We run trial greenhouses and want to catch whitefly and thrips without spraying. We need a mobile light and laser insect trap: a small guided cart that lures the insects to a lit panel and kills them there.

1. Three machines a year. Our own small workshop, with saw, drill press and hand tools, will look after them.
2. A lit landing area of at least 250 × 250 mm, evenly lit, its middle 0.95 to 1.2 m above the floor. Four colours (385, 465, 530 and 590 nm), each dimmed separately.
3. It kills whitefly and thrips anywhere on that area and spares useful insects.
4. It follows a line marked on the concrete. The lane is 400 mm wide up to 700 mm high, and 700 mm wide above that. It turns round on a headland 1 m wide.
5. It drives a 60 m row in 8 minutes or less, and cannot exceed 0.25 m/s even if its control fails.
6. It copes with ramps of 4 % and steps of 5 mm, and stays upright when tilted 10° sideways.
7. On touching a foot or a crate ahead, it stops before any rigid part reaches it, and stays stopped until someone resets it.
8. The beam ends on the machine wherever it is aimed. It never fires while the cart moves or people are near. Laser safety to EN 60825-1; our two-channel door switches, on a four-pin M12 plug, must cut it off.
9. Two hours' work on its own battery, recharged overnight from a 230 V CEE 7/3 socket. It must not drive off with its cord in the wall.
10. At most 45 kg, and it can be rolled aside by hand when stopped.
11. Air at 10 to 35 °C, damp and dusty, with dripping water but no hosing.
12. Fuses and breakers can be reached with hand tools and no lead undone.

# The design

The lane settles most of this machine. Below 700 mm I have 400 mm of width, yet the panel must stand about a metre up. So the cart is narrow and the load is high: whatever is heavy goes to the bottom, and whatever reaches sideways stays above 700 mm, where I have 350 mm to each side.

**Turning a tall cart in a metre**

A steered wheel with 45° of lock and a 280 mm wheelbase turns about a point 280 mm from the cart's middle line. Anything reaching 313 mm out on the far side, as the boom does, then sweeps a circle of 1.2 m. Two driven wheels on one axle turn the cart about its own middle, so I take those, with castors ahead and behind. The outermost points, the shell's rear corners, lie 373 mm from the axle's middle, which makes a circle of 0.75 m.

The tyres are 100 mm across on a 250 mm track. A 3500 rpm motor through 100:1 gives 35 rpm, or 0.18 m/s, so the gearing itself holds the speed limit. Each motor gives 3 N m rated and 4 N m peak at the wheel. The 4 % ramp needs 392 N × 0.04 × 0.05 m / 2 = 0.4 N m a wheel, plus rolling drag. The 5 mm step is harder. The drive wheels carry about 290 N and the step's edge lies 22 mm ahead of the axle, so each wheel needs 290 × 0.022 / 2 = 3.2 N m.

Hung on the gearbox's 10 mm shaft, a wheel carrying the whole 392 N would stress it to 392 × 29 / 98 = 116 MPa from weight alone. Instead the wheel runs on two 6804 bearings on a hollow stub axle, at about 8 MPa, and the shaft passes through and only turns it.

Five wheels on rigid mounts would let the drive wheels lift on uneven concrete. The front castor therefore hangs on a sprung rocker with 12° of rise. Its spring is soft, 17 N when level, so that a step lifts the castor and not the drive wheels.

**Meeting a foot**

A flat stainless bar round the nose slides back 16 mm on two rods and opens two switches after 1 mm. At 0.18 m/s the relay and brakes take up to 7 mm and the skid about 5, so the cart should stand within 13 mm. The bar leads the shell by 20 mm, so that it is still 4 mm ahead after its full stroke. A lead of 4 mm would serve only what is lower than the nose's edge at 59 mm: a crate would meet the shell before the cart had stopped, at up to ½ × 40 × 0.21² = 0.9 J. Between the sliders' rods and the shell the bar has room for only 312 mm, so ahead of its brace it steps out to the cart's whole 328 mm.

**Panel and beam**

LEDs straight behind the sheet would show as separate coloured dots. Four lamps round the window shine at a white back wall instead, and most of what reaches the acrylic sheet comes from that wall. Each lamp carries one board of each colour. The window is 300 mm square, centred at 1065 mm.

To kill, I weigh a travelling laser against a steered beam. A gantry at 1 m/s needs 0.3 s to cross the window, and it shades what it crosses. Two mirrors at 3000°/s cover their largest range, 45°, in 15 ms. Their inertia is under 2 × 10⁻⁸ kg m², so the scanners' rated 0.004 N m brings them to speed in about 0.3 ms.

The pan mirror stands 148 mm off the sheet. At 250 mm the angles would be gentler, but the upright would stand 404 mm out, past the lane's 350. A head beside the window would need over 60° of pan, which alone smears a 3 mm beam to more than 6 mm. In front of the middle the worst pan is 50° and its smear 4.7 mm, or about 6 mm in the farthest corner. The price is that the head hides part of the panel from arriving insects. The camera beneath it needs 54° and 47° off its axis, and its lens gives 60° and 50°.

With both mirrors at their ends the beam would pass 305 mm below its own height, under the light box. The sill of the head's opening therefore rises 20° to each side: it clears the window's corners and blocks what lies beyond the mask. The mask is metal, as it has to stop the beam.

**Frame and sheet metal**

Two posts of 35 mm slotted profile, 405 mm between centres, run up inside the light box. A welded tube mast would need a jig for three machines a year, and could not be adjusted. Base rails and four M8 bolts tie the posts through the deck to pillars on the chassis and the rear bridge. A 35 N push at the box's top puts 35 × 1.14 / (2 × 0.22) = 91 N on a bolt. The boom has an arm above and one below, so the head's upright is held at both ends.

At this volume no piece deserves a mould or die. Shell, boxes, mask and chassis are laser-cut 5052 sheet, bent where they need it; the shell and the control box are also welded. Rails, posts and brackets are sawn from 6061 or 6063 bar and profile and then drilled. Turning and milling are left for pieces such as the axles, the castor's rocker and the laser head. Wheel brackets and optics sit on dowels, one in a round hole and one in a slot, so they return to their places after service.

**Power, wiring and heat**

Two 12 V, 12 Ah lead-acid blocks, 7.4 kg together, lie on the chassis floor. The trap's electronics are bought rail modules in a box on the posts, 370 to 550 mm up, since batteries, drives and boards fill the cart. A fan in the box's floor removes 48 W at a rise of 9 K, which takes 16 m³/h of its free-air 28.

The lid swings on hinges and carries the inverter. Its leads hang in a 270 mm loop where the open lid needs 250, so two screws open the way to every fuse and breaker in the box. Cables run up two ducts with open notches, so they go in with their plugs on. Scanners and laser share one cable, which plugs into the head's back plate.

The stop button and both bumper switches act on a two-channel safety relay that stays down until reset. A second relay feeds the laser, and its two channels run through the laser's own key and the door switches' socket. The cart's drive supply passes through a parking socket that its own mains plug closes. Another plug would close it too, so the supply also passes through a contact of the charger that opens when the cord is live.

**Building it**

Drive units, rear bridge, rocker, bumper, batteries and boards go on the open chassis, and the welded shell drops over them. Deck, posts, control box and light box follow, then the boom. The optics are aligned on their back plate before the housing closes. A hatch under the lift-out deck panel gives access to batteries and boards.

**Check against the brief**

1. Three a year: met without moulds or dies, if the deck bars', heat sinks' and ducts' profiles can be bought from stock. Upkeep: met for bought parts, as a vice presses the bearings in; turned, milled and welded spares must be ordered.
2. Landing area: met, 300 × 300 mm at 1065 mm, with four dimmed colours, but in doubt at 385 nm: common white paint swallows most of it and common acrylic some, so a UV-reflecting wall and a UV-passing sheet must be chosen. Evenness is to be tested.
3. Killing: the beam reaches the whole window. A pulse is 3 W × 0.1 s = 0.3 J; its effect, and the telling of pests from useful insects, are to be tested.
4. Lane: met below 700 mm, at 328 mm wide, as long as the cart keeps within 36 mm of the lane's middle. Above it 1 mm is spare: the lower arm's end reaches 313 mm to one side, and 313 + 36 = 349 mm where 350 is free. It therefore runs only 11 mm past the upright; 120 mm more would bring it to 433 mm. How closely it follows the line, yaw and lean included, is to be worked out and tested. Headland: met at 0.75 m.
5. Speed: met, 0.18 m/s at 24 V and 0.21 at the charger's 27.6 V; 60 m takes 5.5 minutes, with a third in hand for load.
6. Ramp: met. With the drive wheels at its foot, the bumper 339 mm ahead and 15 mm up allows 4.4 %. The 5 mm step is within peak torque but needs a grip of about 0.5, to be tested on wet concrete, with a softer tread if it slips; the line sensors' skirt clears it by only 2 mm. Tilt: met, 16° against 10°, with the centre of mass by estimate 400 mm up and 115 mm inside the tipping line. A push of only some 35 N at the light box's top tips the machine, the price of the narrow lane. Outriggers must fold out wherever people can get beside it, so also when it turns or is pushed by hand; their reach is to be worked out, within the 1 m headland and the 5 kg left.
7. Touch: not yet shown for a foot or a crate ahead. At 0.21 m/s the stop takes 1 + 0.21 × 35 + 5 × (0.21 / 0.18)² = 15 of the bar's 16 mm, and the shell is then still 5 mm off. But the skid is estimated, and down the 4 % ramp it grows by 1 mm, which uses up the stroke. Slower gearing or a longer stroke is to be worked out, then both cases tested with a fresh battery. Missed in a turn: nothing guards the sweep of the boom and the cart's corners. These and the outriggers, which like the corners sweep at foot height, need pressure-sensitive edges on the same safety relay; how slowly the cart must turn for them is to be worked out.
8. Beam: met for the direct beam, which ends on the panel or in the head; the door switches cut it, and so does a moving cart. Reflections leave through the open 132 mm gap before the panel, so this is a class 4 laser, still to be assessed to EN 60825-1. The two presence detectors are ordinary ones, to be tested and not relied on alone; people keep away while the emission lamp is lit. That is not enough, so this part of the need is missed: the laser relay must be started from outside the greenhouse, once that is searched and shut, by a link still to be worked out, which must bring the door switches to the driving cart too. Clear walls let the reflections through, so the assessment must cover people outside as well.
9. Battery: in doubt, to be tested. Lamps, computer, fan and brakes draw 3.8 A, which gives 12 Ah × 0.8 / 3.8 A = 2.5 h before motors, scanners and laser take their share. Two hours leave 12 × 0.8 / 2 − 3.8 = 1 A for these, and none once a fifth of the capacity is gone, so their draw and a larger battery are to be worked out. The 2.2 A charger needs some six hours. Cord interlock: met, by the parking socket and the charger's contact in series. With another plug in the parking socket the charger still holds the cart, unless the wall socket is dead or the cord's breaker is off; a parking socket that takes only its own plug must close that gap.
10. Mass: 40 kg by estimate without outriggers, edges and a larger battery, to be weighed with them. The "push" switch frees the brakes but needs some charge left, and above 0.25 m/s the motors hold back. With a flat battery the cart stays braked, so a hand release must be added. The push that the gearboxes need is to be measured.
11. Damp: gaskets, cable glands and a draining deck; to be tested. In air at 35 °C the control box reaches 44 °C, which its modules' data sheets must allow.
12. Fuses and breakers: met for the control box, once the mains cord is unwound from its lid. Met for the cart's fuse block too, once the hatch's ten screws are out.

One more weak spot: the M8 heads bear on a 2.8 mm web in the base rails, so they take only 8 N m, with threadlocker.

Open points, none of them in the model below yet, and each holding up its release:
- outriggers, and edges on these, the boom and the cart's corners
- laser started from outside, door switches on the same link
- brakes' hand release, parking socket for one plug only
- wall and sheet for 385 nm, bumper's stroke or gearing
- motors', scanners' and laser's draw, larger battery

design.py (build123d, millimetres) builds the pieces and their assembly, and ends with product, the parts list, where each made piece names the folder of its shop programs. Its other words: bodies: what moves as one, the first standing still; joins: how the copies of a body hold; joints: a tree, each at 0 in the pose drawn; stops: copies that meet at the end of a range; couples: gears, screws, belts and cables; followers: pushed along until they touch; rolls: how it runs on the floor; springs: their two ends; cables: drawn only; order: each copy with the way it comes from, and how far; show: about six seconds of the product at work; comes_out: pulls right out; along: threaded on before the wire is fixed; yearly: how many are made in a year; spec: the ratings, loads, sizes and flows of such a product; drives: what moves each axis; tools: tool points with their payload; unit: two parts of one bought reducer or screw. Part 1 of 5:

FILE: design.py
"""Mobile light and laser insect trap for greenhouses: a small guided cart, a mast, a lit landing panel and a scanning laser head."""

import functools
import math

from build123d import *


# ---- Cart shell. The nose points to -y.
CART_HALF = 160
SHELL_T = 2
FRONT_CREASE, REAR_CREASE = -335, 176
CORNER_X, CORNER_R = 153, 12
NOSE_Y, TIP_Y, TAIL_Y = -407, -419, 244
TOP_Z, TOP_T, TOP_EDGE_R = 129, 4, 3
WALL_TOP = TOP_Z - TOP_T
NOSE_Z, SKIRT_Z = 59, 28  # lower edges of the shell
STEP_Y = -225  # where the edge has risen to the nose, at 45 degrees
SEAM = 0.3  # root gap of the welds
STRIP_END, STRIP_H, STRIP_T = 171, 12, 2
STRIP_MID, STRIP_PITCH, STRIP_SCREW_Z = -6, 104, 25
NAME_PLATE, NAME_PLATE_AT = (206, 71, 1), (3.5, 75)
NOSE_DECK_T, NOSE_DECK_INSET = 2, 7
NOSE_DECK_SCREWS = [(0, -247), (0, -402), *[(s * x, y) for s in (-1, 1) for x, y in ((136, -247), (136, -344), (130, -391))]]
NOSE_HATCH, NOSE_HATCH_Y = (240, 122), -319
BATTERY_HATCH, HATCH_Y, HATCH_BAY = (216, 312), 12, (236, 46)  # a bay either side lets a socket down to the strap's nuts
HATCH_COVER, HATCH_SCREW_INSET = (249, 344, 3), 8
GASKET_T, GASKET_BULGE, HATCH_SPACER = 6, 1.5, (4.3, 7, 4)  # a sleeve on each screw (bore, outside, length) stops the foam's squeeze at a third
DECK_GLANDS, DECK_GLAND_THREAD = [(28, -173), (58, -173)], 12  # link cable, battery cable
STOP_Y, STOP_HEAD, STOP_HIGH, STOP_DISC, STOP_TRAVEL = -311, 25, 16, 60, 4
DISC_T, STOP_COLLAR = 0.5, (28, 2)
SIGNAL_Z, SIGNAL_PITCH, SIGNAL_D = 72.5, 14.5, 6  # four lamps down each corner of the nose
MAIN_SWITCH_Z = 100
SOCKET_X, SOCKET_FLANGE, SOCKET_BORE, SOCKET_DEEP, SOCKET_HOLES = -50, (26, 31, 2.5), 24, 21, ((-9.5, 12), (9.5, -12))  # XLR panel socket, D size
SOCKET_PLATE_T = 4.5

# ---- Chassis and running gear
FLOOR_Z, FLOOR_T = 15, 4
BED_Z = FLOOR_Z + FLOOR_T
CHASSIS_HALF, TONGUE_HALF, TONGUE_Y = 157, 150, -278
SIDE_RAIL = (10, 332, 20)
SIDE_RAIL_X = CART_HALF - SHELL_T - SIDE_RAIL[0] / 2
SIDE_RAIL_FEET = (-140, 0, 125)
WHEEL_D, WHEEL_W, TRACK, AXLE_Y = 100, 30, 250, -100
GEAR_X = 96  # the gearbox's flange; lengths of the drive run outward from it
GEAR_D, GEAR_L, MOTOR_L, BRAKE_L, ENCODER_L, GEAR_RATIO = 42, 46, 28, 14, 6, 100
MOTOR_RPM = 3500
GEAR_PILOT, GEAR_PCD, GEAR_SHAFT = 25, 32, 10
BRACKET = (40, 60, 6, 60)  # foot, upright, wall, length
BRACKET_FEET, BRACKET_DOWELS, BRACKET_DOWEL_D = [(x, y) for x in (-22, 22) for y in (14, 32)], [(-22, 23), (22, 23)], 4
CARRIER_SCREW = 20
STUB_FLANGE, STUB_FLANGE_T, STUB_SHOULDER, STUB_BORE, STUB_PILOT_L = 44, 4, 23, 13, 3
BEARING = (20, 32, 7)  # 6804
HUB_D, HUB_LIP, HUB_LIP_T, SPACER_L = 80, 29, 2, 9
TYRE_BORE = HUB_D + 0.2  # room for the adhesive
HUB_S = TRACK / 2 - GEAR_X - WHEEL_W / 2
BEARING_S = HUB_S + HUB_LIP_T
CLIP_S = BEARING_S + 2 * BEARING[2] + SPACER_L
CLIP_GROOVE, CLIP_SLOT, STUB_END = 19, 1.3, CLIP_S + 3  # DIN 471, 20 x 1.2
CAP_S, CAP_D, CAP_T, CAP_BOSS, CAP_L, CAP_PCD = HUB_S + WHEEL_W, 56, 4, 18, 14, 44
KEY, KEY_L, KEY_SUNK, KEYWAY = 3, 14, 1.8, 1.4  # DIN 6885
CASTOR_D, CASTOR_W, CASTOR_H, CASTOR_OFF = 50, 20, 70, 23  # wheel, tread, height, trail
CASTOR_PL, CASTOR_PW, CASTOR_PT, CASTOR_HX, CASTOR_HY, CASTOR_HOLE = 60, 60, 2, 48, 48, 6.2  # top plate
CASTOR_HUB, CASTOR_AXLE, CASTOR_T, CASTOR_RACE, CASTOR_RH = 25, 6, 2, 40, 8  # fork and swivel bearing
FRONT_CASTOR_Y, REAR_CASTOR = -350, (104, 180)  # the rear ones as far apart as they can swivel inside the shell
BRIDGE_HALF, BRIDGE_T, BRIDGE_R, BRIDGE_Y = 138, 4, 5, (97, 126, 225)  # toe, back of the riser, end
BRIDGE_FEET = [(x, 106) for x in (-105, -35, 35, 105)]
PILLAR_D, PILLAR_AF, PILLAR_X, PILLAR_STUD = 16, 17, 110, (6, 15)
PIVOT_Y, PIVOT_D, BUSH_D, BUSH_L = -265, 8, 10, 10
ROCKER_T, ROCKER_PAD, ROCKER_NECK, ROCKER_TAIL, ROCKER_SPRING_AT, ROCKER_RANGE = 15, 64, 39.6, 22, 38, (-12, 0)  # the castor rises 14 mm when it trails
PIVOT_Z = CASTOR_H + ROCKER_T / 2
FORK_W, FORK_GAP, FORK_T, FORK_BASE, FORK_EAR, FORK_FEET = 58, 42, 24, 16, 12, 13
PIN_GROOVE, PIN_SLOT, PIN_END = 6, 0.75, 2.5  # DIN 6799
GUIDE_D, GUIDE_STEM, STOP_WASHER, STEM_SLOT, STEM_SLOT_AT = 12, 7, 12, (12, 8), ROCKER_SPRING_AT + 1
GUIDE_L = round(PIVOT_Z - BED_Z - ROCKER_T / 2 / math.cos(math.radians(ROCKER_RANGE[0])) + (ROCKER_SPRING_AT + GUIDE_D / 2) * math.tan(math.radians(ROCKER_RANGE[0])), 1)
GUIDE_TOP = CASTOR_H + ROCKER_T - BED_Z
ROCKER_SPRING = dict(wire=1.8, outer=16.5, active_coils=10, free_length=57, fitted_length=CASTOR_H - BED_Z)  # lightly preloaded, so that a step lifts the castor and not the drive wheels

# ---- Bumper
BUMPER_HALF, BUMPER_Z, BUMPER_H, BUMPER_T, BUMPER_END, BUMPER_LEAD = 156, 15, 18, 4, -192, 20
BUMPER_WIDE, BUMPER_STEP_Y = 164, -375  # ahead of the brace the bar steps out to the cart's whole width
# The cart stops in 13 mm: 1 to trip, 7 in the 35 ms of relay and brakes, 5 to skid. The bar leads the shell by BUMPER_LEAD, and is still 4 ahead of it after the whole stroke.
BUMPER_TRAVEL, SWITCH_TRAVEL = 16, 17.5
BUMPER_SCREW_PITCH, BRACE_SCREW_Y = 19, -315
BUMPER_EDGE_R = 0.5  # drawn flat bar comes with rounded edges
BRACE_Y, BRACE_T, BRACE_BOW_Y, BRACE_BOW = -333, 3, -298, (78, 36)  # the bow round the castor
SLIDER, SLIDER_Z = (30, 56, 30), BED_Z + 0.5
ROD_D, ROD_SPAN, ROD_SEAT, ROD_X, ROD_Z, PLUNGER_X = 8, 82, 15, 140, 38, 127  # each slider runs on a rod between a post and an eye
GROOVE_W, SLIDER_FLOAT = ROD_D + 0.3, 1.5  # open grooves take up the bent bar's width and let it give on one side alone
BUMPER_EYE, BUMPER_EYE_FEET = (25, 16, 28), (-6, 6)
BUMPER_POST, BUMPER_POST_X, BUMPER_POST_FEET = (30, 16, 30), 132.5, (-9, 9)
POST_Y = BUMPER_END + BUMPER_TRAVEL  # here the side rails begin, and stop the bar
SIDE_RAIL_Y = POST_Y + SIDE_RAIL[1] / 2
SLIDER_Y = POST_Y - ROD_SPAN + SLIDER[1] / 2
BUMPER_SCREWS = [SLIDER_Y + k * BUMPER_SCREW_PITCH for k in (1, 0, -1)]
BUMPER_EYE_X, BUMPER_EYE_Y = TONGUE_HALF - BUMPER_EYE[0] / 2, POST_Y - ROD_SPAN - BUMPER_EYE[1] / 2
SLIDER_X = BUMPER_HALF - BUMPER_T - SLIDER[0] / 2
BUMPER_SPRING = dict(wire=0.9, outer=12, active_coils=6, free_length=38, fitted_length=ROD_SPAN - SLIDER[1])

# ---- Batteries and boards of the cart
BATTERY, BATTERY_Y, BATTERY_POLES = (98, 151, 95), 16, (25, 60, 6)  # 12 V 12 Ah block; poles: x, y, height
TRAY_T, TRAY_HALF, TRAY_LIP, STRAP_W, STRAP_BOLT_X = 1.5, 117.5, 20, 40, 111
BATTERY_PAD, SIDE_PAD, PAD_SQUEEZED = (180, 30, 5), (60, 30, 5), 3.4  # foam lines the strap, as each block may be 2 mm over size
STRAP_HALF, STRAP_SLOT = BATTERY[0] + 0.1 + PAD_SQUEEZED, 7.5
CARRIER, CARRIER_Y = (210, 96, 2), -116
CARRIER_Z = BED_Z + BRACKET[1]
BOARD_T, CART_BOARD, CART_BOARD_X, CART_BOARD_HOLES, STANDOFF_L = 1.6, 92, 48, 82, 8
BOARD_Z = CARRIER_Z + STANDOFF_L
CONTROLLER_PLUGS = dict(battery=(26, 39), motors=(-24, 39), driver=(-40, 12), stop=(-28, -40), left_bumper=(-40, -27), right_bumper=(40, -27), track=(-10, -40),
                        left_lamps=(-40, -14), right_lamps=(40, -14), link=(40, 12), left_encoder=(12, -40), right_encoder=(28, -40), charger=(5, 39))
DRIVER_PLUGS = dict(supply=(22, 39), controller=(40, 12), push=(-40, 12), left_motor=(-22, -40), right_motor=(22, -40), left_brake=(-40, -26), right_brake=(40, -26), dump=(0, -40))
DUMP_AT, DUMP, DUMP_HOLES, DUMP_FOOT, DUMP_TAGS = (-75, -240), (49, 14.2, 14.8), (39.7, 21.4), (9.4, 8.3, 2.5), 72  # 50 W aluminium-housed resistor, cooled by the chassis
TRACK_BOARD, TRACK_Y, TRACK_HOLES, TRACK_WINDOW, TRACK_SPACER, TRACK_PLUG = (130, 24), -200, 120, (104, 20), 3, (0, 7)
SHROUD_H, SHROUD_WALL = 8, 8  # a foam skirt keeps the sun from the floor under the sensors
FUSE_BLOCK, FUSE_BLOCK_Y, FUSE_HOLES, FUSES, FUSE_PITCH = (64, 30, 26), 152, 76, 6, 10

# ---- Load deck and mast
DECK_HALF_X, DECK_HALF_Y, DECK_BAR = 145, 220, 20
DECK_Z = TOP_Z + DECK_BAR
DECK_SCREWS = (-160, -55, 55, 160)
DECK_STRIP_T, DECK_CORE, DRAIN = 5, -1.5, (5, 2)  # a strip closes each end, screwed into the side bars
PANEL_T, REBATE = 2, 2.5
PROFILE = 35
MAST_Y = DECK_HALF_Y - PROFILE / 2
RAIL_TOP = DECK_Z + PROFILE
# Slotted profiles: opening, lip, half width of the chamber, its depth at the side, half width of the floor, depth
SLOTS = {35: (8.2, 2.1, 8.25, 7.2, 8.25, 7.2), 25: (6.2, 1.6, 7, 4.1, 3.6, 7.5), 20: (6.2, 1.6, 5.3, 3.6, 2.9, 6)}
HOLLOW, CORE_D, CORNER_PORT = 15, 4.2, 3.3
POST_HOLE_D, POST_HOLE_Z = 4, {-1: (383, 530), 1: (355,)}  # in the floors of the outer and the inner slot
FRAME_ANGLE, FRAME_ANGLE_HOLE = (40, 40, 4, 20), 28
DUCT_DEEP, DUCT_T, DUCT_LIP, DUCT_BARB = 18, 1.5, 3.5, 0.5
DUCT_Z, DUCT_TOP, DUCT_NOTCH = RAIL_TOP + 4.5, 846, (5, 38)
DUCT_SCREWS = (290, 540, 790)
DUCT_ENTRY, DUCT_ENTRY_X, LAMP_ENTRY_Z, HEAD_ENTRY_Z = (14, 4, 3), -26, 344, 270  # open notches: width, what is left of the side, corner
PANEL_NOTCH = 14  # round the deck glands

# ---- Light box, about the middle of its frame
BOX_Z, FRAME_HALF = 1065, DECK_HALF_Y
BOX_FRONT, BOX_BACK, BOX_T = -88, 26, 2
BOX_HALF = FRAME_HALF + BOX_T
WINDOW, MASK, MASK_T, MASK_BOLTS = 300, 426, 2, 400
LANDING, LANDING_T = 330, 3  # the part behind the mask
TAPE_W, TAPE_T, TAPE_L = 12, 1.1, (WINDOW + LANDING) / 2  # four butted strips of foam tape in the middle of the lap, as the acrylic grows more than the metal
SIDE_SCREW_PITCH = 132
BACK_T, BACK_SCREWS = 1.5, 130
BOX_GROMMET, GROMMET = (-66, 30), (25, 19, 31)  # hole, bore, rim: a USB plug passes
LAMP_X, LAMP_R, LAMP_TILT, LAMP_L = -52, 180, 35, 300
SINK_W, SINK_H, SINK_BASE, FIN_T, FIN_PITCH, SINK_PORT = 44, 22, 5, 2, 11, 7.5
LED_BOARD, LED_HOLES, LED_PLUG = (272, 10.5), 260, 119
CAP_FOOT, CAP_FOOT_W, CAP_FOOT_HOLE, END_CAP_T = 25, 25, 17, 2
LAMP_TERMINAL, LAMP_TERMINAL_Z = (10, 40, 8), -17

# ---- Control box
CASE_W, CASE_H, CASE_Z, CASE_T, CASE_R = 440, 180, 460, 1.5, 13.5
CASE_X = PROFILE / 2
CASE_DEEP, CASE_SEAL, LID_DEEP = 80, 2, 38
LID_SEAL_T, LID_WASHER, POST_STUD, POST_AF = 3, (6.4, 12, 1.6), 20, 10  # the lid posts stop the foam's squeeze at a third
CASE_BOLT_Z = 70
CASE_SEAM_Y, MOUNT_PLATE = 60, (424, 160, 2)
LID_POST_L = CASE_DEEP + CASE_SEAL + LID_DEEP - 2 * CASE_T - MOUNT_PLATE[2]
CASE_BOTTOM = CASE_Z - CASE_H / 2
BUTTON_X, BUTTON_Z = 74, 456
GLAND_PITCH = 24
LAMP_GLANDS = [(72, -16 - k * GLAND_PITCH) for k in range(4)]
HEAD_GLAND, CAMERA_GLAND, LINK_SOCKET, BATTERY_GLAND = (42, -108), (42, -138), (42, -168), (74, -150)
MAINS_GLAND = (72, -183)
KEY_SWITCH, LASER_KEY, RADIO, GUARD_SOCKET = (42, 14), (42, 42), (74, 14), (74, 42)  # in the floor of the box
KEY_DEEP, RADIO_DEEP, GUARD_DEEP, STRAIGHT_PLUG = 22, 14, 19, 58
PARKING_AT, PARKING_FLANGE, PARKING_HOLES, PARKING_D, PARKING_PROUD, PARKING_DEEP = (66, 98), (50, 4), 38, 43, 12, 28  # CEE 7/3 panel socket
BOBBIN_D, BOBBIN_L, BOBBIN_FLANGE, BOBBIN_SPAN, BOBBIN_Z = 36, 22, (70, 3), 300, 425  # two on the lid take the 3 m cord in four turns, within the cart's width
HINGE, HINGE_T, HINGE_PIN, HINGE_HOLES, HINGE_PLAY, HINGE_SPAN, LID_OPENS = 40, 5.5, 5, 25, 0.3, 100, 180  # the lid swings about its tail end
LOOP_CLIP, LOOP_END = (115, 402), 209  # the lid's leads lie in a loop between a clip on the mounting plate and one on the lid
FAN, FAN_T, FAN_BORE, FAN_HUB, FAN_HOLES, FAN_BLADES, FILTER_T = 60, 15, 57, 29, 50, 7, 5
FAN_AT, OUTLET_AT = (57, 160), (-140, 510)  # air comes in underneath at the tail end, and leaves high in the lid, over the supplies
INVERTER, INVERTER_Z, INVERTER_FLANGE, INVERTER_HOLES = (200, 100, 36), 475, (12, 2), (188, 60)  # in the middle of the lid, over the low modules
DIN_Z, DIN_Y, DIN_L, DIN_STUDS = 465, 10, 415, (-150, 0, 150)
EARTH_STUD, BONDING_V = (-168, -62), -72
BONDING_STUDS = [(y, BONDING_V) for y in (45, -60)]  # in the mounting plate, for the lid and the supplies
LID_STUDS = [(-y, BONDING_V) for y in (45, -10)]  # in the lid, for its own lead and the inverter's
LUG, LUG_BARREL, LOCK_WASHER = (4.3, 8, 1.6, 14), (4.2, 2.6, 7), (4.1, 7.6, 0.9)  # hole, palm, thickness, reach; tube, bore, length
DIN_X = CASE_X + CASE_T + MOUNT_PLATE[2] + 7.5  # face of the top-hat rail, EN 60715 35 x 7.5
MODULE_START, MODULE_GAP, AIR_GAP, END_STOP = -191, 0.5, 5, (6, 45, 28)
# Rail modules from the nose end, those on mains first: name, (width, height, depth), terminals above and again below (across, rows), gap to the next, grams, type
RCBO = "compact residual-current breaker RCBO 1P+N 230 V 6 A 30 mA"
MODULES = [("Breaker", (17.5, 90, 68), (2, 1), AIR_GAP, 130, RCBO),
           ("Charger", (40, 90, 100), (7, 1), AIR_GAP, 330, "rail charger for lead-acid batteries 230 V to 27.6 V 60 W, with blocking diode and two mains-present contacts 24 V 5 A, one closing and one opening"),
           ("Power supply", (32, 99, 90), (4, 1), AIR_GAP, 250, "rail power supply 230 V to 24 V 60 W"),
           ("Breaker", (17.5, 90, 68), (2, 1), MODULE_GAP, 130, RCBO),
           ("Changeover relay", (17.5, 90, 68), (2, 2), MODULE_GAP, 90, "two-pole mains changeover relay 230 V 8 A, coil 24 V"),
           *[("Dimmer", (17.5, 90, 62), (3, 2), MODULE_GAP, 70, "four-channel DALI LED dimmer 24 V, 1 A a channel")] * 4,
           ("Fuse module", (50, 90, 68), (9, 1), MODULE_GAP, 160, "eight-way fuse and distribution module 24 V 20 A, with negative bus"),
           ("Laser driver", (17.5, 90, 68), (3, 2), AIR_GAP, 100, "pulsed laser diode driver 24 V, 3 A, 100 ms at most, with three interlock inputs"),
           ("Scanner driver", (36, 90, 98), (6, 2), AIR_GAP, 280, "two-axis galvanometer servo driver 24 V, 6 A peak, with in-position output"),
           ("Safety relay", (22.5, 105, 100), (4, 2), MODULE_GAP, 190, "two-channel safety relay 24 V, three force-guided contacts 6 A, 15 ms, monitored reset"),
           ("Laser relay", (6.8, 93, 102.5), (1, 5), MODULE_GAP, 70, "slim two-channel safety relay 24 V, one force-guided contact 6 A, monitored reset"),
           ("Computer", (45, 90, 100), (8, 1), MODULE_GAP, 320, "single-board computer with neural accelerator in rail case 18 to 36 V 15 W")]
MODULE_NOSE, MODULE_SHOULDER, MODULE_STEP, TERMINAL_PITCH = 45, 50, 14, 5.2
UV_SIGN, UV_SIGN_AT, SIGN_T = 150, (9, 417), 0.5  # side, middle of the base
RATING_LABEL, RATING_LABEL_AT = (62, 80), (57, 28)  # on top of the box

# ---- Boom and head
ARM, UPRIGHT = 25, 20
UPRIGHT_X, UPRIGHT_Z = -292, (757, 1371)
UPRIGHT_Y = (ARM + UPRIGHT) / 2
LOWER_ARM_END, END_CAP = -310, 3
LOWER_ARM_Z, UPPER_ARM_Z = BOX_Z - BOX_HALF - ARM / 2, BOX_Z + BOX_HALF + ARM / 2
HEAD_X = UPRIGHT_X + UPRIGHT / 2
ARM_PLATE, ARM_PLATE_RISE = (5, 42), 21
BOOM_ANGLE = (25, 25, 3, 20)
ARM_BOLT_X, SEAT_D = -72, 7.5  # a second fixing keeps each arm from slewing; its head lies on the slot's floor
HEAD_DEEP, HEAD_W, HEAD_H, HEAD_Y, HEAD_Z, HEAD_CHAMFER = 60, 66, 126, 33, 1139, 1
HEAD_WALL, HEAD_POCKET_R, HEAD_PLATE_T, HEAD_SCREW_INSET = 3, 13, 3, 3.5
HEAD_GASKET_T, HEAD_PAD_H, HEAD_PAD = 2, 1.6, 10.5  # corner pads stop the gasket's squeeze at a fifth
HEAD_FIXINGS = (1037, 1180)
HEAD_SOCKET, SOCKET_REACH, PLUG_BEND, PLUG_DROP = (47, 1094), 12, 20, 32  # in the back plate, so that the housing comes off with no lead on it
LASER_SIGN, LASER_SIGN_AT = 34, (-253, 1144)
GAP_DETECTOR, AISLE_DETECTOR, DETECTOR_D, DETECTOR_L = (15, 1180), (52, 1159.5), 12, 20  # one watches the beam's way, one the side that reflections go to
EMISSION_LAMP, EMISSION_D, EMISSION_L = (-262, 21), 8, 18  # in the head's top
MIRROR_X, BEAM_Z, PAN_Y, MIRROR_GAP = -235, 1116, 26, 12
TILT_Y = PAN_Y + MIRROR_GAP
AIM_PAN, AIM_TILT = -37, -26
SCANNER_D, SCANNER_TIP, SCANNER_REAR, SLEEVE_D, SEAT_L, SLEEVE_FLANGE = 12.68, 22.9, 17.3, 14, 15, 0.5
TILT_MIRROR, PAN_MIRROR, PAN_REACH = (11, 5), (11, 32), 11.5  # width, length; met at 71 degrees, they still show 3.6 mm to the 3 mm beam
TILT_SEAT_X, PAN_SEAT_Z = MIRROR_X - TILT_MIRROR[1] / 2 - SCANNER_TIP, BEAM_Z + PAN_REACH + SCANNER_TIP
BLOCK_Y, BLOCK_FRONT, BLOCK_LEG = (10, 54), MIRROR_X + 9, 10
SLIT, CLAMP_SCREW_AT = 1, 11.5  # each scanner is held in a split clamp
BLOCK_Z = PAN_SEAT_Z - SLEEVE_FLANGE - SEAT_L / 2
BLOCK_SCREWS, BLOCK_DOWELS, OPTICS_DOWEL_D = (17, 47), (25, 39), 3
LASER_D, LASER_L, LASER_Z, LASER_MOUNT, LASER_SHOULDER, MOUNT_PITCH = 12, 25, 1179, 20, 2, 11
EXIT, EXIT_AT, EXIT_R = (34, 54), (24, 1108), 4.5
EXIT_SILL = 20  # degrees; the sill rises each way from under the pan mirror, and stops a beam that would pass below the mask
GLASS, GLASS_R, GLASS_T, GLASS_PLAY = (38, 58), 5, 1, 0.3
CAMERA, CAMERA_DEEP, CAMERA_Y, CAMERA_Z, LENS_L = 29, 15, 51, 1056, 8
CAMERA_HOLES, CAMERA_TAP, CAMERA_SPACER = 20, 8, 20  # it stands far enough forward to see the window's top past the head
CLIP_D, CLIP_W, CLIP_T, CLIP_REACH, CLIP_LEGS, CLIP_Z = 12, 10, 1.2, 14, 2.6, (880, 960)  # cable clips, and their heights behind the upright

# ---- Standard parts: head diameter, head height, key
SOCKET_HEADS = {3: (5.5, 3, 2.5), 4: (7, 4, 3), 5: (8.5, 5, 4), 8: (13, 8, 6)}  # ISO 4762
BUTTON_HEADS = {2.5: (4.7, 1.4, 1.5), 3: (5.7, 1.65, 2), 4: (7.6, 2.2, 2.5), 5: (9.5, 2.75, 3), 6: (10.5, 3.3, 4), 8: (14, 4.4, 5)}  # ISO 7380
SUNK_HEADS = {3: (6.72, 1.86, 2), 4: (8.96, 2.48, 2.5), 5: (11.2, 3.1, 3)}  # ISO 10642
NUTS = {4: (7, 3.2), 6: (10, 5.2)}  # ISO 4032
LOCK_NUTS = {5: (8, 4.7, 7.5, 6.2), 6: (10, 5.2, 9.4, 7)}  # ISO 7040: across flats, hexagon, collar, height
PITCH = {2.5: 0.45, 3: 0.5, 4: 0.7, 5: 0.8, 6: 1, 8: 1.25, 10: 1, 12: 1.5}
CLEARANCE = {2.5: 2.9, 3: 3.4, 4: 4.5, 5: 5.5, 6: 6.6, 8: 9}
SLOT_NUTS = {35: (16, 4.2, 1.8, 1.6), 25: (12, 4.6, 2.4, 1.3), 20: (10, 3.1, 1, 1.3)}  # by profile: width, height, bevel, neck
SLOT_NUT_L, SLOT_NUT_END, SLOT_BALL = 14, 5, 3
DOWEL_PLAY, DOWEL_FLOAT = 0.02, 1.5  # the slip fit on an ISO 2338 pin
EDGE_BREAK = 0.3  # on cut edges that a hand meets
GLAND_SIZES = {12: (15, 20, 17), 16: (19, 23, 22), 20: (24, 26, 27)}  # across flats, height, locknut

X, Y, Z = Vector(1, 0, 0), Vector(0, 1, 0), Vector(0, 0, 1)
SIDES = (-1, 1)
UPWARD = (Align.CENTER, Align.CENTER, Align.MIN)
DOWNWARD = (Align.CENTER, Align.CENTER, Align.MAX)


# ======== Features that many pieces share
def at(point, along=Z, x=None):
    """A place at point, with its z along the given way."""
    along = Vector(along).normalized()
    return Location(Plane(Vector(point), x_dir=x or (Y if abs(along.X) > 0.99 else X - along * along.X), z_dir=along))


def square_to(way, across):
    """The direction nearest to across that is square to way."""
    way = Vector(way).normalized()
    return (across - way * across.dot(way)).normalized()


def grid(a, b):
    return [(i * a / 2, j * b / 2) for i in SIDES for j in SIDES]


def bolt_circle(d):
    return grid(d / math.sqrt(2), d / math.sqrt(2))


def mirrored(half):
    """A closed outline from its right half, given from front to back."""
    return [*half, *[(-c[0], *c[1:]) for c in reversed(half) if c[0]]]


def outline(corners, plane=Plane.XY):
    """A sketch through corners (u, v) or (u, v, radius)."""
    with BuildSketch(plane) as sketch:
        Polygon(*[c[:2] for c in corners], align=None)
        for c in corners:
            if len(c) > 2 and c[2]:
                fillet(sketch.vertices().sort_by_distance((c[0], c[1], 0))[0], c[2])
    return sketch.sketch


def bent_section(path, t, radius, plane=Plane.XY):
    """The section of a bent sheet, which lies left of path; radius is the inner one."""
    points = [Vector(*p) for p in path]
    ways = [(b - a).normalized() for a, b in zip(points, points[1:])]
    near, far = [], []
    for p, a, b in zip(points, [ways[0], *ways], [*ways, ways[-1]]):
        turn = a.cross(b).Z
        q = p + Z.cross(a + b) * (t / (1 + a.dot(b)))
        near.append((p.X, p.Y, (abs(turn) > 1e-6) * (radius + t * (turn > 0))))
        far.append((q.X, q.Y, (abs(turn) > 1e-6) * (radius + t * (turn < 0))))
    return outline(near + far[::-1], plane)


def turned(profile):
    """A body of revolution about z, from corners (radius, z)."""
    with BuildPart() as body:
        revolve(outline(profile, Plane.XZ), Axis.Z)
    return body.part


def holes(points, along, d, depth, **how):
    """Drilled holes, from their mouths along the given way."""
    return [dict(at=Vector(p), along=Vector(along), d=d, depth=depth, **how) for p in points]


def tapped(points, along, m, depth, blind=True):
    """Tapped holes; a blind one is drilled three pitches deeper than its thread."""
    return holes(points, along, round(m - PITCH[m], 1), depth + blind * 3 * PITCH[m], tap=m, tap_depth=depth, blind=blind)


def countersunk(points, along, m, depth):
    return holes(points, along, CLEARANCE[m], depth, countersink=SUNK_HEADS[m][0])


def drill(table):
    """Cuts a table of holes into the piece in hand."""
    for hole in table:
        with Locations(at(hole["at"], hole["along"])):
            Cylinder(hole["d"] / 2, hole["depth"], align=UPWARD, mode=Mode.SUBTRACT)
            if "tap" in hole:
                Cylinder(hole["tap"] / 2, hole["tap_depth"], align=UPWARD, mode=Mode.SUBTRACT)
            if "countersink" in hole:
                Cone(hole["countersink"] / 2, hole["d"] / 2, (hole["countersink"] - hole["d"]) / 2, align=UPWARD, mode=Mode.SUBTRACT)


def dowel_seats(pairs, d):
    """For each pair of dowels, a slot for the first that points at a round hole for the second: the hole places a piece and the slot clocks it."""
    with BuildSketch() as seats:
        for slot, hole in pairs:
            with Locations(slot):
                SlotOverall(d + DOWEL_PLAY + DOWEL_FLOAT, d + DOWEL_PLAY, rotation=math.degrees(math.atan2(hole[1] - slot[1], hole[0] - slot[0])))
            with Locations(hole):
                Circle((d + DOWEL_PLAY) / 2)
    return seats.sketch


def angle_bar(foot, upright, wall, length, table):
    """A length of aluminium angle along x, its heel at the origin."""
    with BuildPart() as angle:
        extrude(outline([(0, 0), (foot, 0), (foot, wall), (wall, wall), (wall, upright), (0, upright)], Plane.YZ), length / 2, both=True)
        drill(table)
    return angle.part


def slot_corners(size):
    """The T-slot in the upper face of a profile."""
    opening, lip, wide, side, floor, deep = SLOTS[size]
    half = [(floor, deep), *[(wide, side)] * (side < deep), (wide, lip), (opening / 2, lip), (opening / 2, -1)]
    return mirrored([(u, size / 2 - v) for u, v in half])


@functools.cache
def profile_section(size):
    with BuildSketch() as section:
        RectangleRounded(size, size, 1.5)
        with PolarLocations(0, 4):
            Polygon(*slot_corners(size), align=None, mode=Mode.SUBTRACT)
        if size == PROFILE:
            RectangleRounded(HOLLOW, HOLLOW, 1, mode=Mode.SUBTRACT)
            with GridLocations(size - 8, size - 8, 2, 2):
                Circle(CORNER_PORT / 2, mode=Mode.SUBTRACT)
        else:
            Circle(CORE_D / 2, mode=Mode.SUBTRACT)
    return section.sketch


def profile_bar(size, length, table=()):
    with BuildPart() as bar:
        extrude(profile_section(size), length)
        drill(table)
    return bar.part


def triangle_sign(side):
    with BuildPart() as sign:
        extrude(outline([(-side / 2, 0, side / 25), (side / 2, 0, side / 25), (0, side * math.sqrt(3) / 2, side / 25)]), SIGN_T)
    return sign.part


def circuit_board(size, mounting, d):
    with BuildPart() as board:
        with BuildSketch():
            Rectangle(*size)
            with Locations(*mounting):
                Circle(d / 2, mode=Mode.SUBTRACT)
        extrude(amount=BOARD_T)
    return board.part


def coil(spring):
    with BuildPart() as tube:
        with BuildSketch():
            Circle(spring["outer"] / 2)
            Circle(spring["outer"] / 2 - spring["wire"], mode=Mode.SUBTRACT)
        extrude(amount=spring["fitted_length"])
    return tube.part


# ======== Cart shell
SHELL_PLAN = mirrored([(0, TIP_Y, CORNER_R), (CORNER_X, NOSE_Y, CORNER_R), (CART_HALF, FRONT_CREASE), (CART_HALF, REAR_CREASE), (CORNER_X, TAIL_Y, CORNER_R)])
STRIP_SCREWS = [STRIP_MID + k * STRIP_PITCH for k in (-1.5, -0.5, 0.5, 1.5)]
APRON_Y = STEP_Y + NOSE_Z - BED_Z
DECK_BAR_X = DECK_HALF_X - DECK_BAR / 2
PILLARS = grid(2 * PILLAR_X, 2 * MAST_Y)


def nose_corner(side):
    """The crown of a corner of the nose, and the way it faces."""
    corner = Vector(side * CORNER_X, NOSE_Y)
    a, b = [(Vector(*p) - corner).normalized() for p in ((side * CART_HALF, FRONT_CREASE), (0, TIP_Y))]
    out = -(a + b).normalized()
    return corner - out * (CORNER_R / math.sqrt((1 - a.dot(b)) / 2) - CORNER_R), out


def make_side_wall():
    with BuildPart() as wall:
        with BuildSketch():
            Polygon((FRONT_CREASE, WALL_TOP), (FRONT_CREASE, NOSE_Z), (STEP_Y, NOSE_Z), (APRON_Y, BED_Z), (STRIP_END, BED_Z), (STRIP_END, SKIRT_Z), (REAR_CREASE, SKIRT_Z), (REAR_CREASE, WALL_TOP), align=None)
            with Locations(*[(y, STRIP_SCREW_Z) for y in STRIP_SCREWS]):
                Circle(CLEARANCE[4] / 2, mode=Mode.SUBTRACT)
        extrude(amount=SHELL_T / 2, both=True)
    return wall.part


SIGNALS = [(point + Z * (SIGNAL_Z + k * SIGNAL_PITCH), out) for point, out in map(nose_corner, SIDES) for k in range(4)]
NOSE_WALL_HOLES = [hole for point, out in SIGNALS for hole in holes([point], -out, SIGNAL_D, 2 * SHELL_T, ream=True)]


def make_nose_wall():
    path = [(-CART_HALF, FRONT_CREASE - SEAM), (-CORNER_X, NOSE_Y), (0, TIP_Y), (CORNER_X, NOSE_Y), (CART_HALF, FRONT_CREASE - SEAM)]
    with BuildPart() as wall:
        extrude(bent_section(path, SHELL_T, CORNER_R - SHELL_T, Plane.XY.offset(NOSE_Z)), WALL_TOP - NOSE_Z)
        drill(NOSE_WALL_HOLES)
    return wall.part


SOCKET = at((SOCKET_X, TAIL_Y, MAIN_SWITCH_Z), Y)
TAIL_WALL_HOLES = holes([(SOCKET * Pos(p)).position for p in SOCKET_HOLES], -Y, 3.2, SHELL_T)


def make_tail_wall():
    path = [(CART_HALF, REAR_CREASE + SEAM), (CORNER_X, TAIL_Y), (-CORNER_X, TAIL_Y), (-CART_HALF, REAR_CREASE + SEAM)]
    with BuildPart() as wall:
        extrude(bent_section(path, SHELL_T, CORNER_R - SHELL_T, Plane.XY.offset(SKIRT_Z)), WALL_TOP - SKIRT_Z)
        drill(holes([(0, TAIL_Y, MAIN_SWITCH_Z)], -Y, 22.3, SHELL_T))  # main switch
        drill(holes([SOCKET.position], -Y, SOCKET_BORE, SHELL_T) + TAIL_WALL_HOLES)  # charging socket
    return wall.part


COVER_X, COVER_Y = (size / 2 - HATCH_SCREW_INSET for size in HATCH_COVER[:2])
HATCH_SCREWS = [(x, HATCH_Y + y) for x, y in (*grid(2 * COVER_X, 2 * COVER_Y), *grid(2 * COVER_X, 2 * COVER_Y / 3), (0, -COVER_Y), (0, COVER_Y))]
SHELL_TOP_HOLES = tapped([(x, y, TOP_T) for x, y in NOSE_DECK_SCREWS + HATCH_SCREWS + [(s * DECK_BAR_X, y) for s in SIDES for y in DECK_SCREWS]], -Z, 4, TOP_T, blind=False)


def hatch_opening():
    with BuildSketch() as opening:
        with Locations((0, HATCH_Y)):
            RectangleRounded(*BATTERY_HATCH, 8)
        with Locations((0, BATTERY_Y)):
            RectangleRounded(*HATCH_BAY, 5)
    return opening.sketch


def make_shell_top():
    with BuildPart() as top:
        extrude(outline(SHELL_PLAN), TOP_T)
        fillet(top.edges().group_by(Axis.Z)[-1], TOP_EDGE_R)
        with BuildSketch():
            add(hatch_opening())
            with Locations((0, NOSE_HATCH_Y)):
                RectangleRounded(*NOSE_HATCH, 10)
            with Locations(*PILLARS):
                Circle(CLEARANCE[8] / 2)
            with Locations(*DECK_GLANDS):
                Circle(16.2 / 2)  # M16 glands
        extrude(amount=TOP_T, mode=Mode.SUBTRACT)
        drill(SHELL_TOP_HOLES)
    return top.part


def hatch_plan(hole, inset=0):
    with BuildSketch() as plan:
        with Locations((0, HATCH_Y)):
            RectangleRounded(HATCH_COVER[0] - 2 * inset, HATCH_COVER[1] - 2 * inset, HATCH_SCREW_INSET - inset)
        with Locations(*HATCH_SCREWS):
            Circle(hole / 2, mode=Mode.SUBTRACT)
    return plan.sketch


def make_hatch_cover():
    with BuildPart() as cover:
        extrude(hatch_plan(CLEARANCE[4]), HATCH_COVER[2])
    return cover.part


def make_hatch_gasket():
    with BuildPart() as gasket:
        extrude(hatch_plan(HATCH_SPACER[1], GASKET_BULGE), GASKET_T)
        extrude(hatch_opening(), GASKET_T, mode=Mode.SUBTRACT)
    return gasket.part


def make_nose_deck():
    inset = NOSE_DECK_INSET
    with BuildPart() as deck:
        with BuildSketch():
            add(outline(mirrored([(0, TIP_Y + inset), (CORNER_X - inset, NOSE_Y + inset, 6), (CART_HALF - inset, FRONT_CREASE), (CART_HALF - inset, -DECK_HALF_Y - 0.5)])))
            with Locations(*NOSE_DECK_SCREWS):
                Circle(CLEARANCE[4] / 2, mode=Mode.SUBTRACT)
            with Locations((0, STOP_Y)):
                Circle(16.2 / 2, mode=Mode.SUBTRACT)  # 16 mm control devices, IEC 60947-5-1
        extrude(amount=NOSE_DECK_T)
    return deck.part


def make_rubbing_strip():
    with BuildPart() as strip:
        with BuildSketch():
            Polygon((APRON_Y, BED_Z), (STRIP_END, BED_Z), (STRIP_END, BED_Z + STRIP_H), (APRON_Y - STRIP_H, BED_Z + STRIP_H), align=None)
            with Locations(*[(y, STRIP_SCREW_Z) for y in STRIP_SCREWS]):
                Circle(CLEARANCE[4] / 2, mode=Mode.SUBTRACT)
        extrude(amount=STRIP_T / 2, both=True)
    return strip.part


def make_name_plate():
    with BuildPart() as plate:
        with BuildSketch():
            RectangleRounded(*NAME_PLATE[:2], 1)
        extrude(amount=NAME_PLATE[2])
    return plate.part


# ======== Chassis
BRACKET_X = GEAR_X + BRACKET[2]
SPRING_Y = PIVOT_Y + ROCKER_SPRING_AT
UNDER_SCREWS = {  # what stands on the chassis is screwed on from below
    "Side rail screw": (4, [(s * SIDE_RAIL_X, SIDE_RAIL_Y + y) for s in SIDES for y in SIDE_RAIL_FEET]),
    "Bracket screw": (5, [(s * (BRACKET_X - y), AXLE_Y + x) for s in SIDES for x, y in BRACKET_FEET]),
    "Bridge screw": (5, BRIDGE_FEET),
    "Fork screw": (5, [(s * FORK_FEET, PIVOT_Y) for s in SIDES] + [(0, SPRING_Y)]),
    "Bumper post screw": (4, [(s * BUMPER_POST_X + x, POST_Y + BUMPER_POST[1] / 2) for s in SIDES for x in BUMPER_POST_FEET]),
    "Bumper eye screw": (4, [(s * BUMPER_EYE_X + x, BUMPER_EYE_Y) for s in SIDES for x in BUMPER_EYE_FEET]),
    "Front pillar screw": (8, [(s * PILLAR_X, -MAST_Y) for s in SIDES]),
}
DUMP_SCREWS = [(s * DUMP_HOLES[0] / 2, s * DUMP_HOLES[1] / 2) for s in SIDES]
CHASSIS_HOLES = tapped([*[(s * TRACK_HOLES / 2, TRACK_Y, FLOOR_T) for s in SIDES], *[(DUMP_AT[0] + x, DUMP_AT[1] + y, FLOOR_T) for x, y in DUMP_SCREWS]], -Z, 3, FLOOR_T, blind=False)
CHASSIS_HOLES += holes([(x, y, FLOOR_T) for x, y in UNDER_SCREWS["Side rail screw"][1]], -Z, CLEARANCE[4], FLOOR_T)  # near the edge, so drilled
DRIVE_DOWELS = [[(s * (BRACKET_X - y), AXLE_Y + x) for x, y in BRACKET_DOWELS] for s in SIDES]  # a pair in each bracket sets the wheels parallel


def make_chassis():
    half = [(TONGUE_HALF, TONGUE_Y, 3), (TONGUE_HALF, POST_Y), (CHASSIS_HALF, POST_Y, 1), (CHASSIS_HALF, BRIDGE_Y[1] + 2, 3)]
    with BuildPart() as chassis:
        with BuildSketch():
            add(outline(mirrored(half)))
            with Locations(*[(s * TRACK / 2, AXLE_Y) for s in SIDES]):
                RectangleRounded(WHEEL_W + 6, WHEEL_D - 12, 4, mode=Mode.SUBTRACT)
            with Locations((0, TRACK_Y)):
                RectangleRounded(*TRACK_WINDOW, 3, mode=Mode.SUBTRACT)
            with Locations(*[(s * STRAP_BOLT_X, BATTERY_Y) for s in SIDES]):
                Circle(5 / 2, mode=Mode.SUBTRACT)  # self-clinching studs
            for m, points in UNDER_SCREWS.values():
                with Locations(*points):
                    Circle(CLEARANCE[m] / 2, mode=Mode.SUBTRACT)
        extrude(amount=FLOOR_T)
        drill(CHASSIS_HOLES)
        extrude(dowel_seats(DRIVE_DOWELS, BRACKET_DOWEL_D), FLOOR_T, mode=Mode.SUBTRACT)
    return chassis.part


SIDE_RAIL_HOLES = tapped([(0, y, 0) for y in SIDE_RAIL_FEET], Z, 4, 10) + tapped([(SIDE_RAIL[0] / 2, y - SIDE_RAIL_Y, STRIP_SCREW_Z - BED_Z) for y in STRIP_SCREWS], -X, 4, SIDE_RAIL[0], blind=False)


def make_side_rail():
    with BuildPart() as rail:
        Box(*SIDE_RAIL, align=UPWARD)
        drill(SIDE_RAIL_HOLES)
    return rail.part


REAR_CASTOR_BOLTS = [(s * REAR_CASTOR[0] + x, REAR_CASTOR[1] + y) for s in SIDES for x, y in grid(CASTOR_HX, CASTOR_HY)]
BRIDGE_TOP = CASTOR_H + BRIDGE_T
BRIDGE_HOLES = tapped([(s * FUSE_HOLES / 2, FUSE_BLOCK_Y, BRIDGE_TOP) for s in SIDES], -Z, 4, BRIDGE_T, blind=False)


def make_rear_bridge():
    toe, riser, end = BRIDGE_Y
    with BuildPart() as bridge:
        extrude(bent_section([(toe, BED_Z), (riser, BED_Z), (riser, CASTOR_H), (end, CASTOR_H)], BRIDGE_T, BRIDGE_R, Plane.YZ), BRIDGE_HALF, both=True)
        drill(holes([(x, y, BED_Z) for x, y in BRIDGE_FEET], Z, CLEARANCE[5], BRIDGE_T))
        drill(holes([(x, y, CASTOR_H) for x, y in REAR_CASTOR_BOLTS], Z, CLEARANCE[6], BRIDGE_T))
        drill(holes([(s * PILLAR_X, MAST_Y, CASTOR_H) for s in SIDES], Z, PILLAR_STUD[0], BRIDGE_T))  # self-clinching studs, flush over the castors' plates
        drill(BRIDGE_HOLES)
    return bridge.part


FRONT_PILLAR_L, REAR_PILLAR_L = WALL_TOP - BED_Z, WALL_TOP - BRIDGE_TOP


def pillar_holes(foot, length):
    return tapped([(0, 0, 0)], Z, foot, 15) + tapped([(0, 0, length)], -Z, 8, 19)


FRONT_PILLAR_HOLES, REAR_PILLAR_HOLES = pillar_holes(8, FRONT_PILLAR_L), pillar_holes(PILLAR_STUD[0], REAR_PILLAR_L)


def make_front_pillar():
    with BuildPart() as pillar:
        Cylinder(PILLAR_D / 2, FRONT_PILLAR_L, align=UPWARD)
        drill(FRONT_PILLAR_HOLES)
    return pillar.part


def make_rear_pillar():
    with BuildPart() as pillar:
        with BuildSketch():
            RegularPolygon(PILLAR_AF / 2, 6, major_radius=False)
        extrude(amount=REAR_PILLAR_L)
        drill(REAR_PILLAR_HOLES)
    return pillar.part


# ======== Wheel drive. Its pieces lie along z, which runs outward from the gearbox's flange
AXLE_HIGH = WHEEL_D / 2 - BED_Z
BRACKET_HOLES = [*holes([(0, 0, AXLE_HIGH)], Y, GEAR_PILOT, BRACKET[2], ream=True), *holes([(x, 0, AXLE_HIGH + z) for x, z in bolt_circle(GEAR_PCD)], Y, CLEARANCE[4], BRACKET[2]),
                 *tapped([(x, y, 0) for x, y in BRACKET_FEET], Z, 5, BRACKET[2], blind=False), *tapped([(s * CARRIER_SCREW, BRACKET[2] / 2, BRACKET[1]) for s in SIDES], -Z, 3, 7),
                 *holes([(x, y, 0) for x, y in BRACKET_DOWELS], Z, BRACKET_DOWEL_D, BRACKET[2], ream=True)]


def make_drive_bracket():
    return angle_bar(*BRACKET, BRACKET_HOLES)


STUB_FACE = BRACKET[2] + STUB_FLANGE_T
STUB_PILOT, STUB_SEAT, LEAD_IN = GEAR_PILOT - 0.03, BEARING[0] - 0.015, 0.5  # g6: the standing inner rings slide on
STUB_HOLES = holes([(x, y, STUB_FACE) for x, y in bolt_circle(GEAR_PCD)], -Z, CLEARANCE[4], STUB_FLANGE_T)

def make_stub_axle():
    bore, pilot, seat, start = STUB_BORE / 2, STUB_PILOT / 2, STUB_SEAT / 2, BRACKET[2] - STUB_PILOT_L
    with BuildPart() as stub:
        revolve(outline([(bore, start), (pilot - LEAD_IN, start), (pilot, start + LEAD_IN), (pilot, BRACKET[2]), (STUB_FLANGE / 2, BRACKET[2]), (STUB_FLANGE / 2, STUB_FACE), (STUB_SHOULDER / 2, STUB_FACE),
                         (STUB_SHOULDER / 2, BEARING_S), (seat, BEARING_S), (seat, STUB_END - LEAD_IN), (seat - LEAD_IN, STUB_END), (bore, STUB_END)], Plane.XZ), Axis.Z)
        with BuildSketch(Plane.XY.offset(CLIP_S)):  # circlip groove
            Circle(BEARING[0])
            Circle(CLIP_GROOVE / 2, mode=Mode.SUBTRACT)
        extrude(amount=CLIP_SLOT, mode=Mode.SUBTRACT)
        drill(STUB_HOLES)
    return stub.part


HUB_HOLES = tapped([(x, y, WHEEL_W) for x, y in bolt_circle(CAP_PCD)], -Z, 4, 10)
HUB_SEAT = BEARING[1] - 0.015  # N7: the turning outer rings are pressed in, and the cap clamps them


def make_wheel_hub():
    rim, seat = HUB_D / 2, HUB_SEAT / 2
    with BuildPart() as hub:
        revolve(outline([(HUB_LIP / 2, 0), (rim, 0), (rim, WHEEL_W - 1), (rim - 1, WHEEL_W), (seat + LEAD_IN, WHEEL_W), (seat, WHEEL_W - LEAD_IN), (seat, HUB_LIP_T), (HUB_LIP / 2, HUB_LIP_T)], Plane.XZ), Axis.Z)
        drill(HUB_HOLES)
    return hub.part


SPACER_D = BEARING[1] - 0.1


def make_bearing_spacer():
    with BuildPart() as spacer:
        with BuildSketch():
            Circle(SPACER_D / 2)
            Circle(HUB_LIP / 2, mode=Mode.SUBTRACT)
        extrude(amount=SPACER_L)
    return spacer.part


CAP_SPIGOT, CAP_SPIGOT_L, CAP_BORE = BEARING[1] - 0.05, CAP_S - CLIP_S, GEAR_SHAFT + 0.1  # the shaft floats in the cap, and only its key drives
CAP_HOLES = holes([(x, y, CAP_T) for x, y in bolt_circle(CAP_PCD)], -Z, CLEARANCE[4], CAP_T)


def make_drive_cap():
    spigot, bore = CAP_SPIGOT / 2, CAP_BORE / 2
    with BuildPart() as cap:
        revolve(outline([(bore + LEAD_IN, 0), (HUB_LIP / 2, 0), (HUB_LIP / 2, -CAP_SPIGOT_L), (spigot - LEAD_IN, -CAP_SPIGOT_L), (spigot, LEAD_IN - CAP_SPIGOT_L), (spigot, 0), (CAP_D / 2, 0), (CAP_D / 2, CAP_T),
                         (CAP_BOSS / 2, CAP_T), (CAP_BOSS / 2, CAP_L - LEAD_IN), (CAP_BOSS / 2 - LEAD_IN, CAP_L), (bore, CAP_L), (bore, LEAD_IN)], Plane.XZ), Axis.Z)
        Box(GEAR_SHAFT / 2 + KEYWAY, KEY, CAP_L, align=(Align.MIN, Align.CENTER, Align.MIN), mode=Mode.SUBTRACT)  # keyway, DIN 6885
        drill(CAP_HOLES)
    return cap.part


MOTOR_END = -GEAR_L - MOTOR_L
BRAKE_END = MOTOR_END - BRAKE_L
SUN_END = 10 - GEAR_L


def make_gearbox():
    r = GEAR_D / 2
    with BuildPart() as case:
        add(turned([(3, -GEAR_L), (r - 0.5, -GEAR_L), (r, 0.5 - GEAR_L), (r, -0.5), (r - 0.5, 0), (GEAR_PILOT / 2 - 0.01, 0), (GEAR_PILOT / 2 - 0.01, 2.5), (11, 2.5), (11, -4.5), (5.1, -4.5), (5.1, -19.9), (16, -19.9),
                    (16, SUN_END - 6.1), (4.5, SUN_END - 6.1), (4.5, 2 - GEAR_L), (3, 2 - GEAR_L)]))
        drill(holes([(x, y, 0) for x, y in bolt_circle(GEAR_PCD)], -Z, 4, 8))
    return case.part


def make_gearbox_shaft():
    end = CAP_S + CAP_L + 1
    with BuildPart() as shaft:
        add(turned([(0, SUN_END + 0.5), (4.5, SUN_END + 0.5), (4.5, SUN_END - 6), (15, SUN_END - 6), (15, -20), (GEAR_SHAFT / 2 - 0.01, -20), (GEAR_SHAFT / 2 - 0.01, end - LEAD_IN), (GEAR_SHAFT / 2 - LEAD_IN, end), (0, end)]))
        with BuildSketch(Plane((GEAR_SHAFT / 2 - KEY_SUNK, 0, CAP_S + CAP_L / 2), x_dir=Z, z_dir=X)):
            SlotOverall(KEY_L, KEY)
        extrude(amount=KEY, mode=Mode.SUBTRACT)
    return shaft.part


def make_gearbox_seal():
    """10 x 22 x 7, DIN 3760; its lip is drawn free, and presses on the shaft."""
    return turned([(5.2, -4.5), (6.4, -4.5), (6.4, 1), (10, 1), (10, -4.5), (11, -4.5), (11, 2.5), (5.4, 2.5), (5.4, -1.5), (4.6, -3.5)])


def make_motor_stator():
    r = GEAR_D / 2
    return turned([(2.55, -GEAR_L), (r, -GEAR_L), (r, MOTOR_END + 1), (r - 1, MOTOR_END), (2.55, MOTOR_END), (2.55, MOTOR_END + 4), (11.5, MOTOR_END + 4), (11.5, -GEAR_L - 4), (2.55, -GEAR_L - 4)])


def make_motor_rotor():
    end = BRAKE_END - ENCODER_L + 2
    return turned([(0, end), (2.5, end), (2.5, MOTOR_END + 4.1), (11, MOTOR_END + 4.1), (11, -GEAR_L - 4.1), (2.5, -GEAR_L - 4.1), (2.5, SUN_END - 6), (4, SUN_END - 6), (4, SUN_END), (0, SUN_END)])


def make_brake_body():
    return turned([(16, MOTOR_END), (19.5, MOTOR_END), (19.5, BRAKE_END), (4, BRAKE_END), (4, MOTOR_END - 3.3), (16, MOTOR_END - 3.3)])


def make_brake_disc():
    return turned([(2.5, MOTOR_END - 3.1), (15, MOTOR_END - 3.1), (15, MOTOR_END - 0.2), (2.5, MOTOR_END - 0.2)])


def make_encoder_body():
    end = BRAKE_END - ENCODER_L
    return turned([(0, end), (15, end), (15, BRAKE_END), (13, BRAKE_END), (13, end + 1.5), (0, end + 1.5)])


def make_encoder_disc():
    return turned([(2.5, BRAKE_END - 4), (11, BRAKE_END - 4), (11, BRAKE_END - 3), (2.5, BRAKE_END - 3)])


def make_tyre():
    return turned([(TYRE_BORE / 2, 0), (WHEEL_D / 2, 0, 2.5), (WHEEL_D / 2, WHEEL_W, 2.5), (TYRE_BORE / 2, WHEEL_W)])


def make_inner_ring():
    return turned([(BEARING[0] / 2, 0, 0.3), (11.9, 0), (11.9, BEARING[2]), (BEARING[0] / 2, BEARING[2], 0.3)])


def make_outer_ring():
    w = BEARING[2]
    return turned([(11.95, 0.3), (14.1, 0.3), (14.1, 0), (BEARING[1] / 2, 0, 0.3), (BEARING[1] / 2, w, 0.3), (14.1, w), (14.1, w - 0.3), (11.95, w - 0.3)])


def make_circlip():
    inner = CLIP_GROOVE / 2
    with BuildPart() as ring:
        with BuildSketch():
            with Locations((0, 0.5)):
                Circle(inner + 2.1)
            with Locations((0, -inner - 1)):
                Rectangle(11.6, 5)  # lugs
            Circle(inner + 4, mode=Mode.INTERSECT)
            Circle(inner, mode=Mode.SUBTRACT)
            Rectangle(3.6, 2 * inner, align=(Align.CENTER, Align.MAX), mode=Mode.SUBTRACT)
            with Locations((-3.8, -10.9), (3.8, -10.9)):
                Circle(1, mode=Mode.SUBTRACT)
        extrude(amount=1.2)
    return ring.part


def make_key():
    with BuildPart() as key:
        with BuildSketch():
            SlotOverall(KEY_L, KEY)
        extrude(amount=KEY)
    return key.part


# ======== Castors and the sprung rocker
def make_castor_plate():
    with BuildPart() as plate:
        with Locations((0, 0, -CASTOR_PT / 2)):
            Box(CASTOR_PL, CASTOR_PW, CASTOR_PT)
        fillet(plate.edges().filter_by(Axis.Z), 2.5 * CASTOR_PT)
        with GridLocations(CASTOR_HX, CASTOR_HY, 2, 2):
            Hole(CASTOR_HOLE / 2)
        with Locations((0, 0, -CASTOR_PT)):  # upper ball race
            Cone(0.36 * CASTOR_RACE, 0.46 * CASTOR_RACE, 0.45 * CASTOR_RH, rotation=(180, 0, 0), align=(Align.CENTER, Align.CENTER, Align.MIN))
        floor = CASTOR_PT + CASTOR_RH + CASTOR_T
        with Locations((0, 0, -floor / 2 - 0.2)):  # king pin, riveted under the fork
            Cylinder(CASTOR_AXLE / 2 + 1, floor + 0.4 - CASTOR_PT)
        with Locations((0, 0, -floor - 0.2)):
            Cone(0.8 * CASTOR_AXLE + 1, 0.6 * CASTOR_AXLE, 0.3 * CASTOR_AXLE, rotation=(180, 0, 0), align=(Align.CENTER, Align.CENTER, Align.MIN))
        Cylinder(0.8 * CASTOR_AXLE, CASTOR_PT, mode=Mode.SUBTRACT)  # the pin's head lies sunk in the plate
    return plate.part


def make_castor_fork():
    top, axle = -CASTOR_PT - CASTOR_RH, CASTOR_D / 2 - CASTOR_H
    with BuildPart() as fork:
        with BuildSketch(Plane.YZ):  # bent sheet: a crown and two legs
            with Locations((0, top - CASTOR_H)):
                RectangleRounded(CASTOR_HUB + 2 * CASTOR_T, 2 * CASTOR_H, 2.5 * CASTOR_T)
                RectangleRounded(CASTOR_HUB, 2 * CASTOR_H - 2 * CASTOR_T, 1.5 * CASTOR_T, mode=Mode.SUBTRACT)
        extrude(amount=2 * CASTOR_D, both=True)
        with BuildSketch(Plane.XZ):  # outline from the side
            with Locations((-CASTOR_OFF, axle)):
                Circle(1.3 * CASTOR_AXLE)
            with Locations((0, top - CASTOR_RH / 2)):
                Rectangle(CASTOR_RACE, CASTOR_RH)
            make_hull()
        extrude(amount=CASTOR_D, both=True, mode=Mode.INTERSECT)
        with Locations((0, 0, top)):  # lower ball race
            Cone(CASTOR_RACE / 2, 0.46 * CASTOR_RACE, 0.5 * CASTOR_RH, align=(Align.CENTER, Align.CENTER, Align.MIN))
        with Locations((0, 0, top)):
            Cylinder(CASTOR_AXLE / 2 + 1.1, 3 * CASTOR_RH, mode=Mode.SUBTRACT)
        with Locations(Location((-CASTOR_OFF, 0, axle), (90, 0, 0))):
            Cylinder(CASTOR_AXLE / 2, CASTOR_HUB + 2 * CASTOR_T + 1.6 * CASTOR_AXLE)
        for side in (-1, 1):  # bolt head and nut
            with BuildSketch(Plane((-CASTOR_OFF, side * (CASTOR_HUB / 2 + CASTOR_T), axle), (1, 0, 0), (0, side, 0))):
                RegularPolygon(0.8 * CASTOR_AXLE, 6, major_radius=False)
            extrude(amount=0.65 * CASTOR_AXLE)
    return fork.part
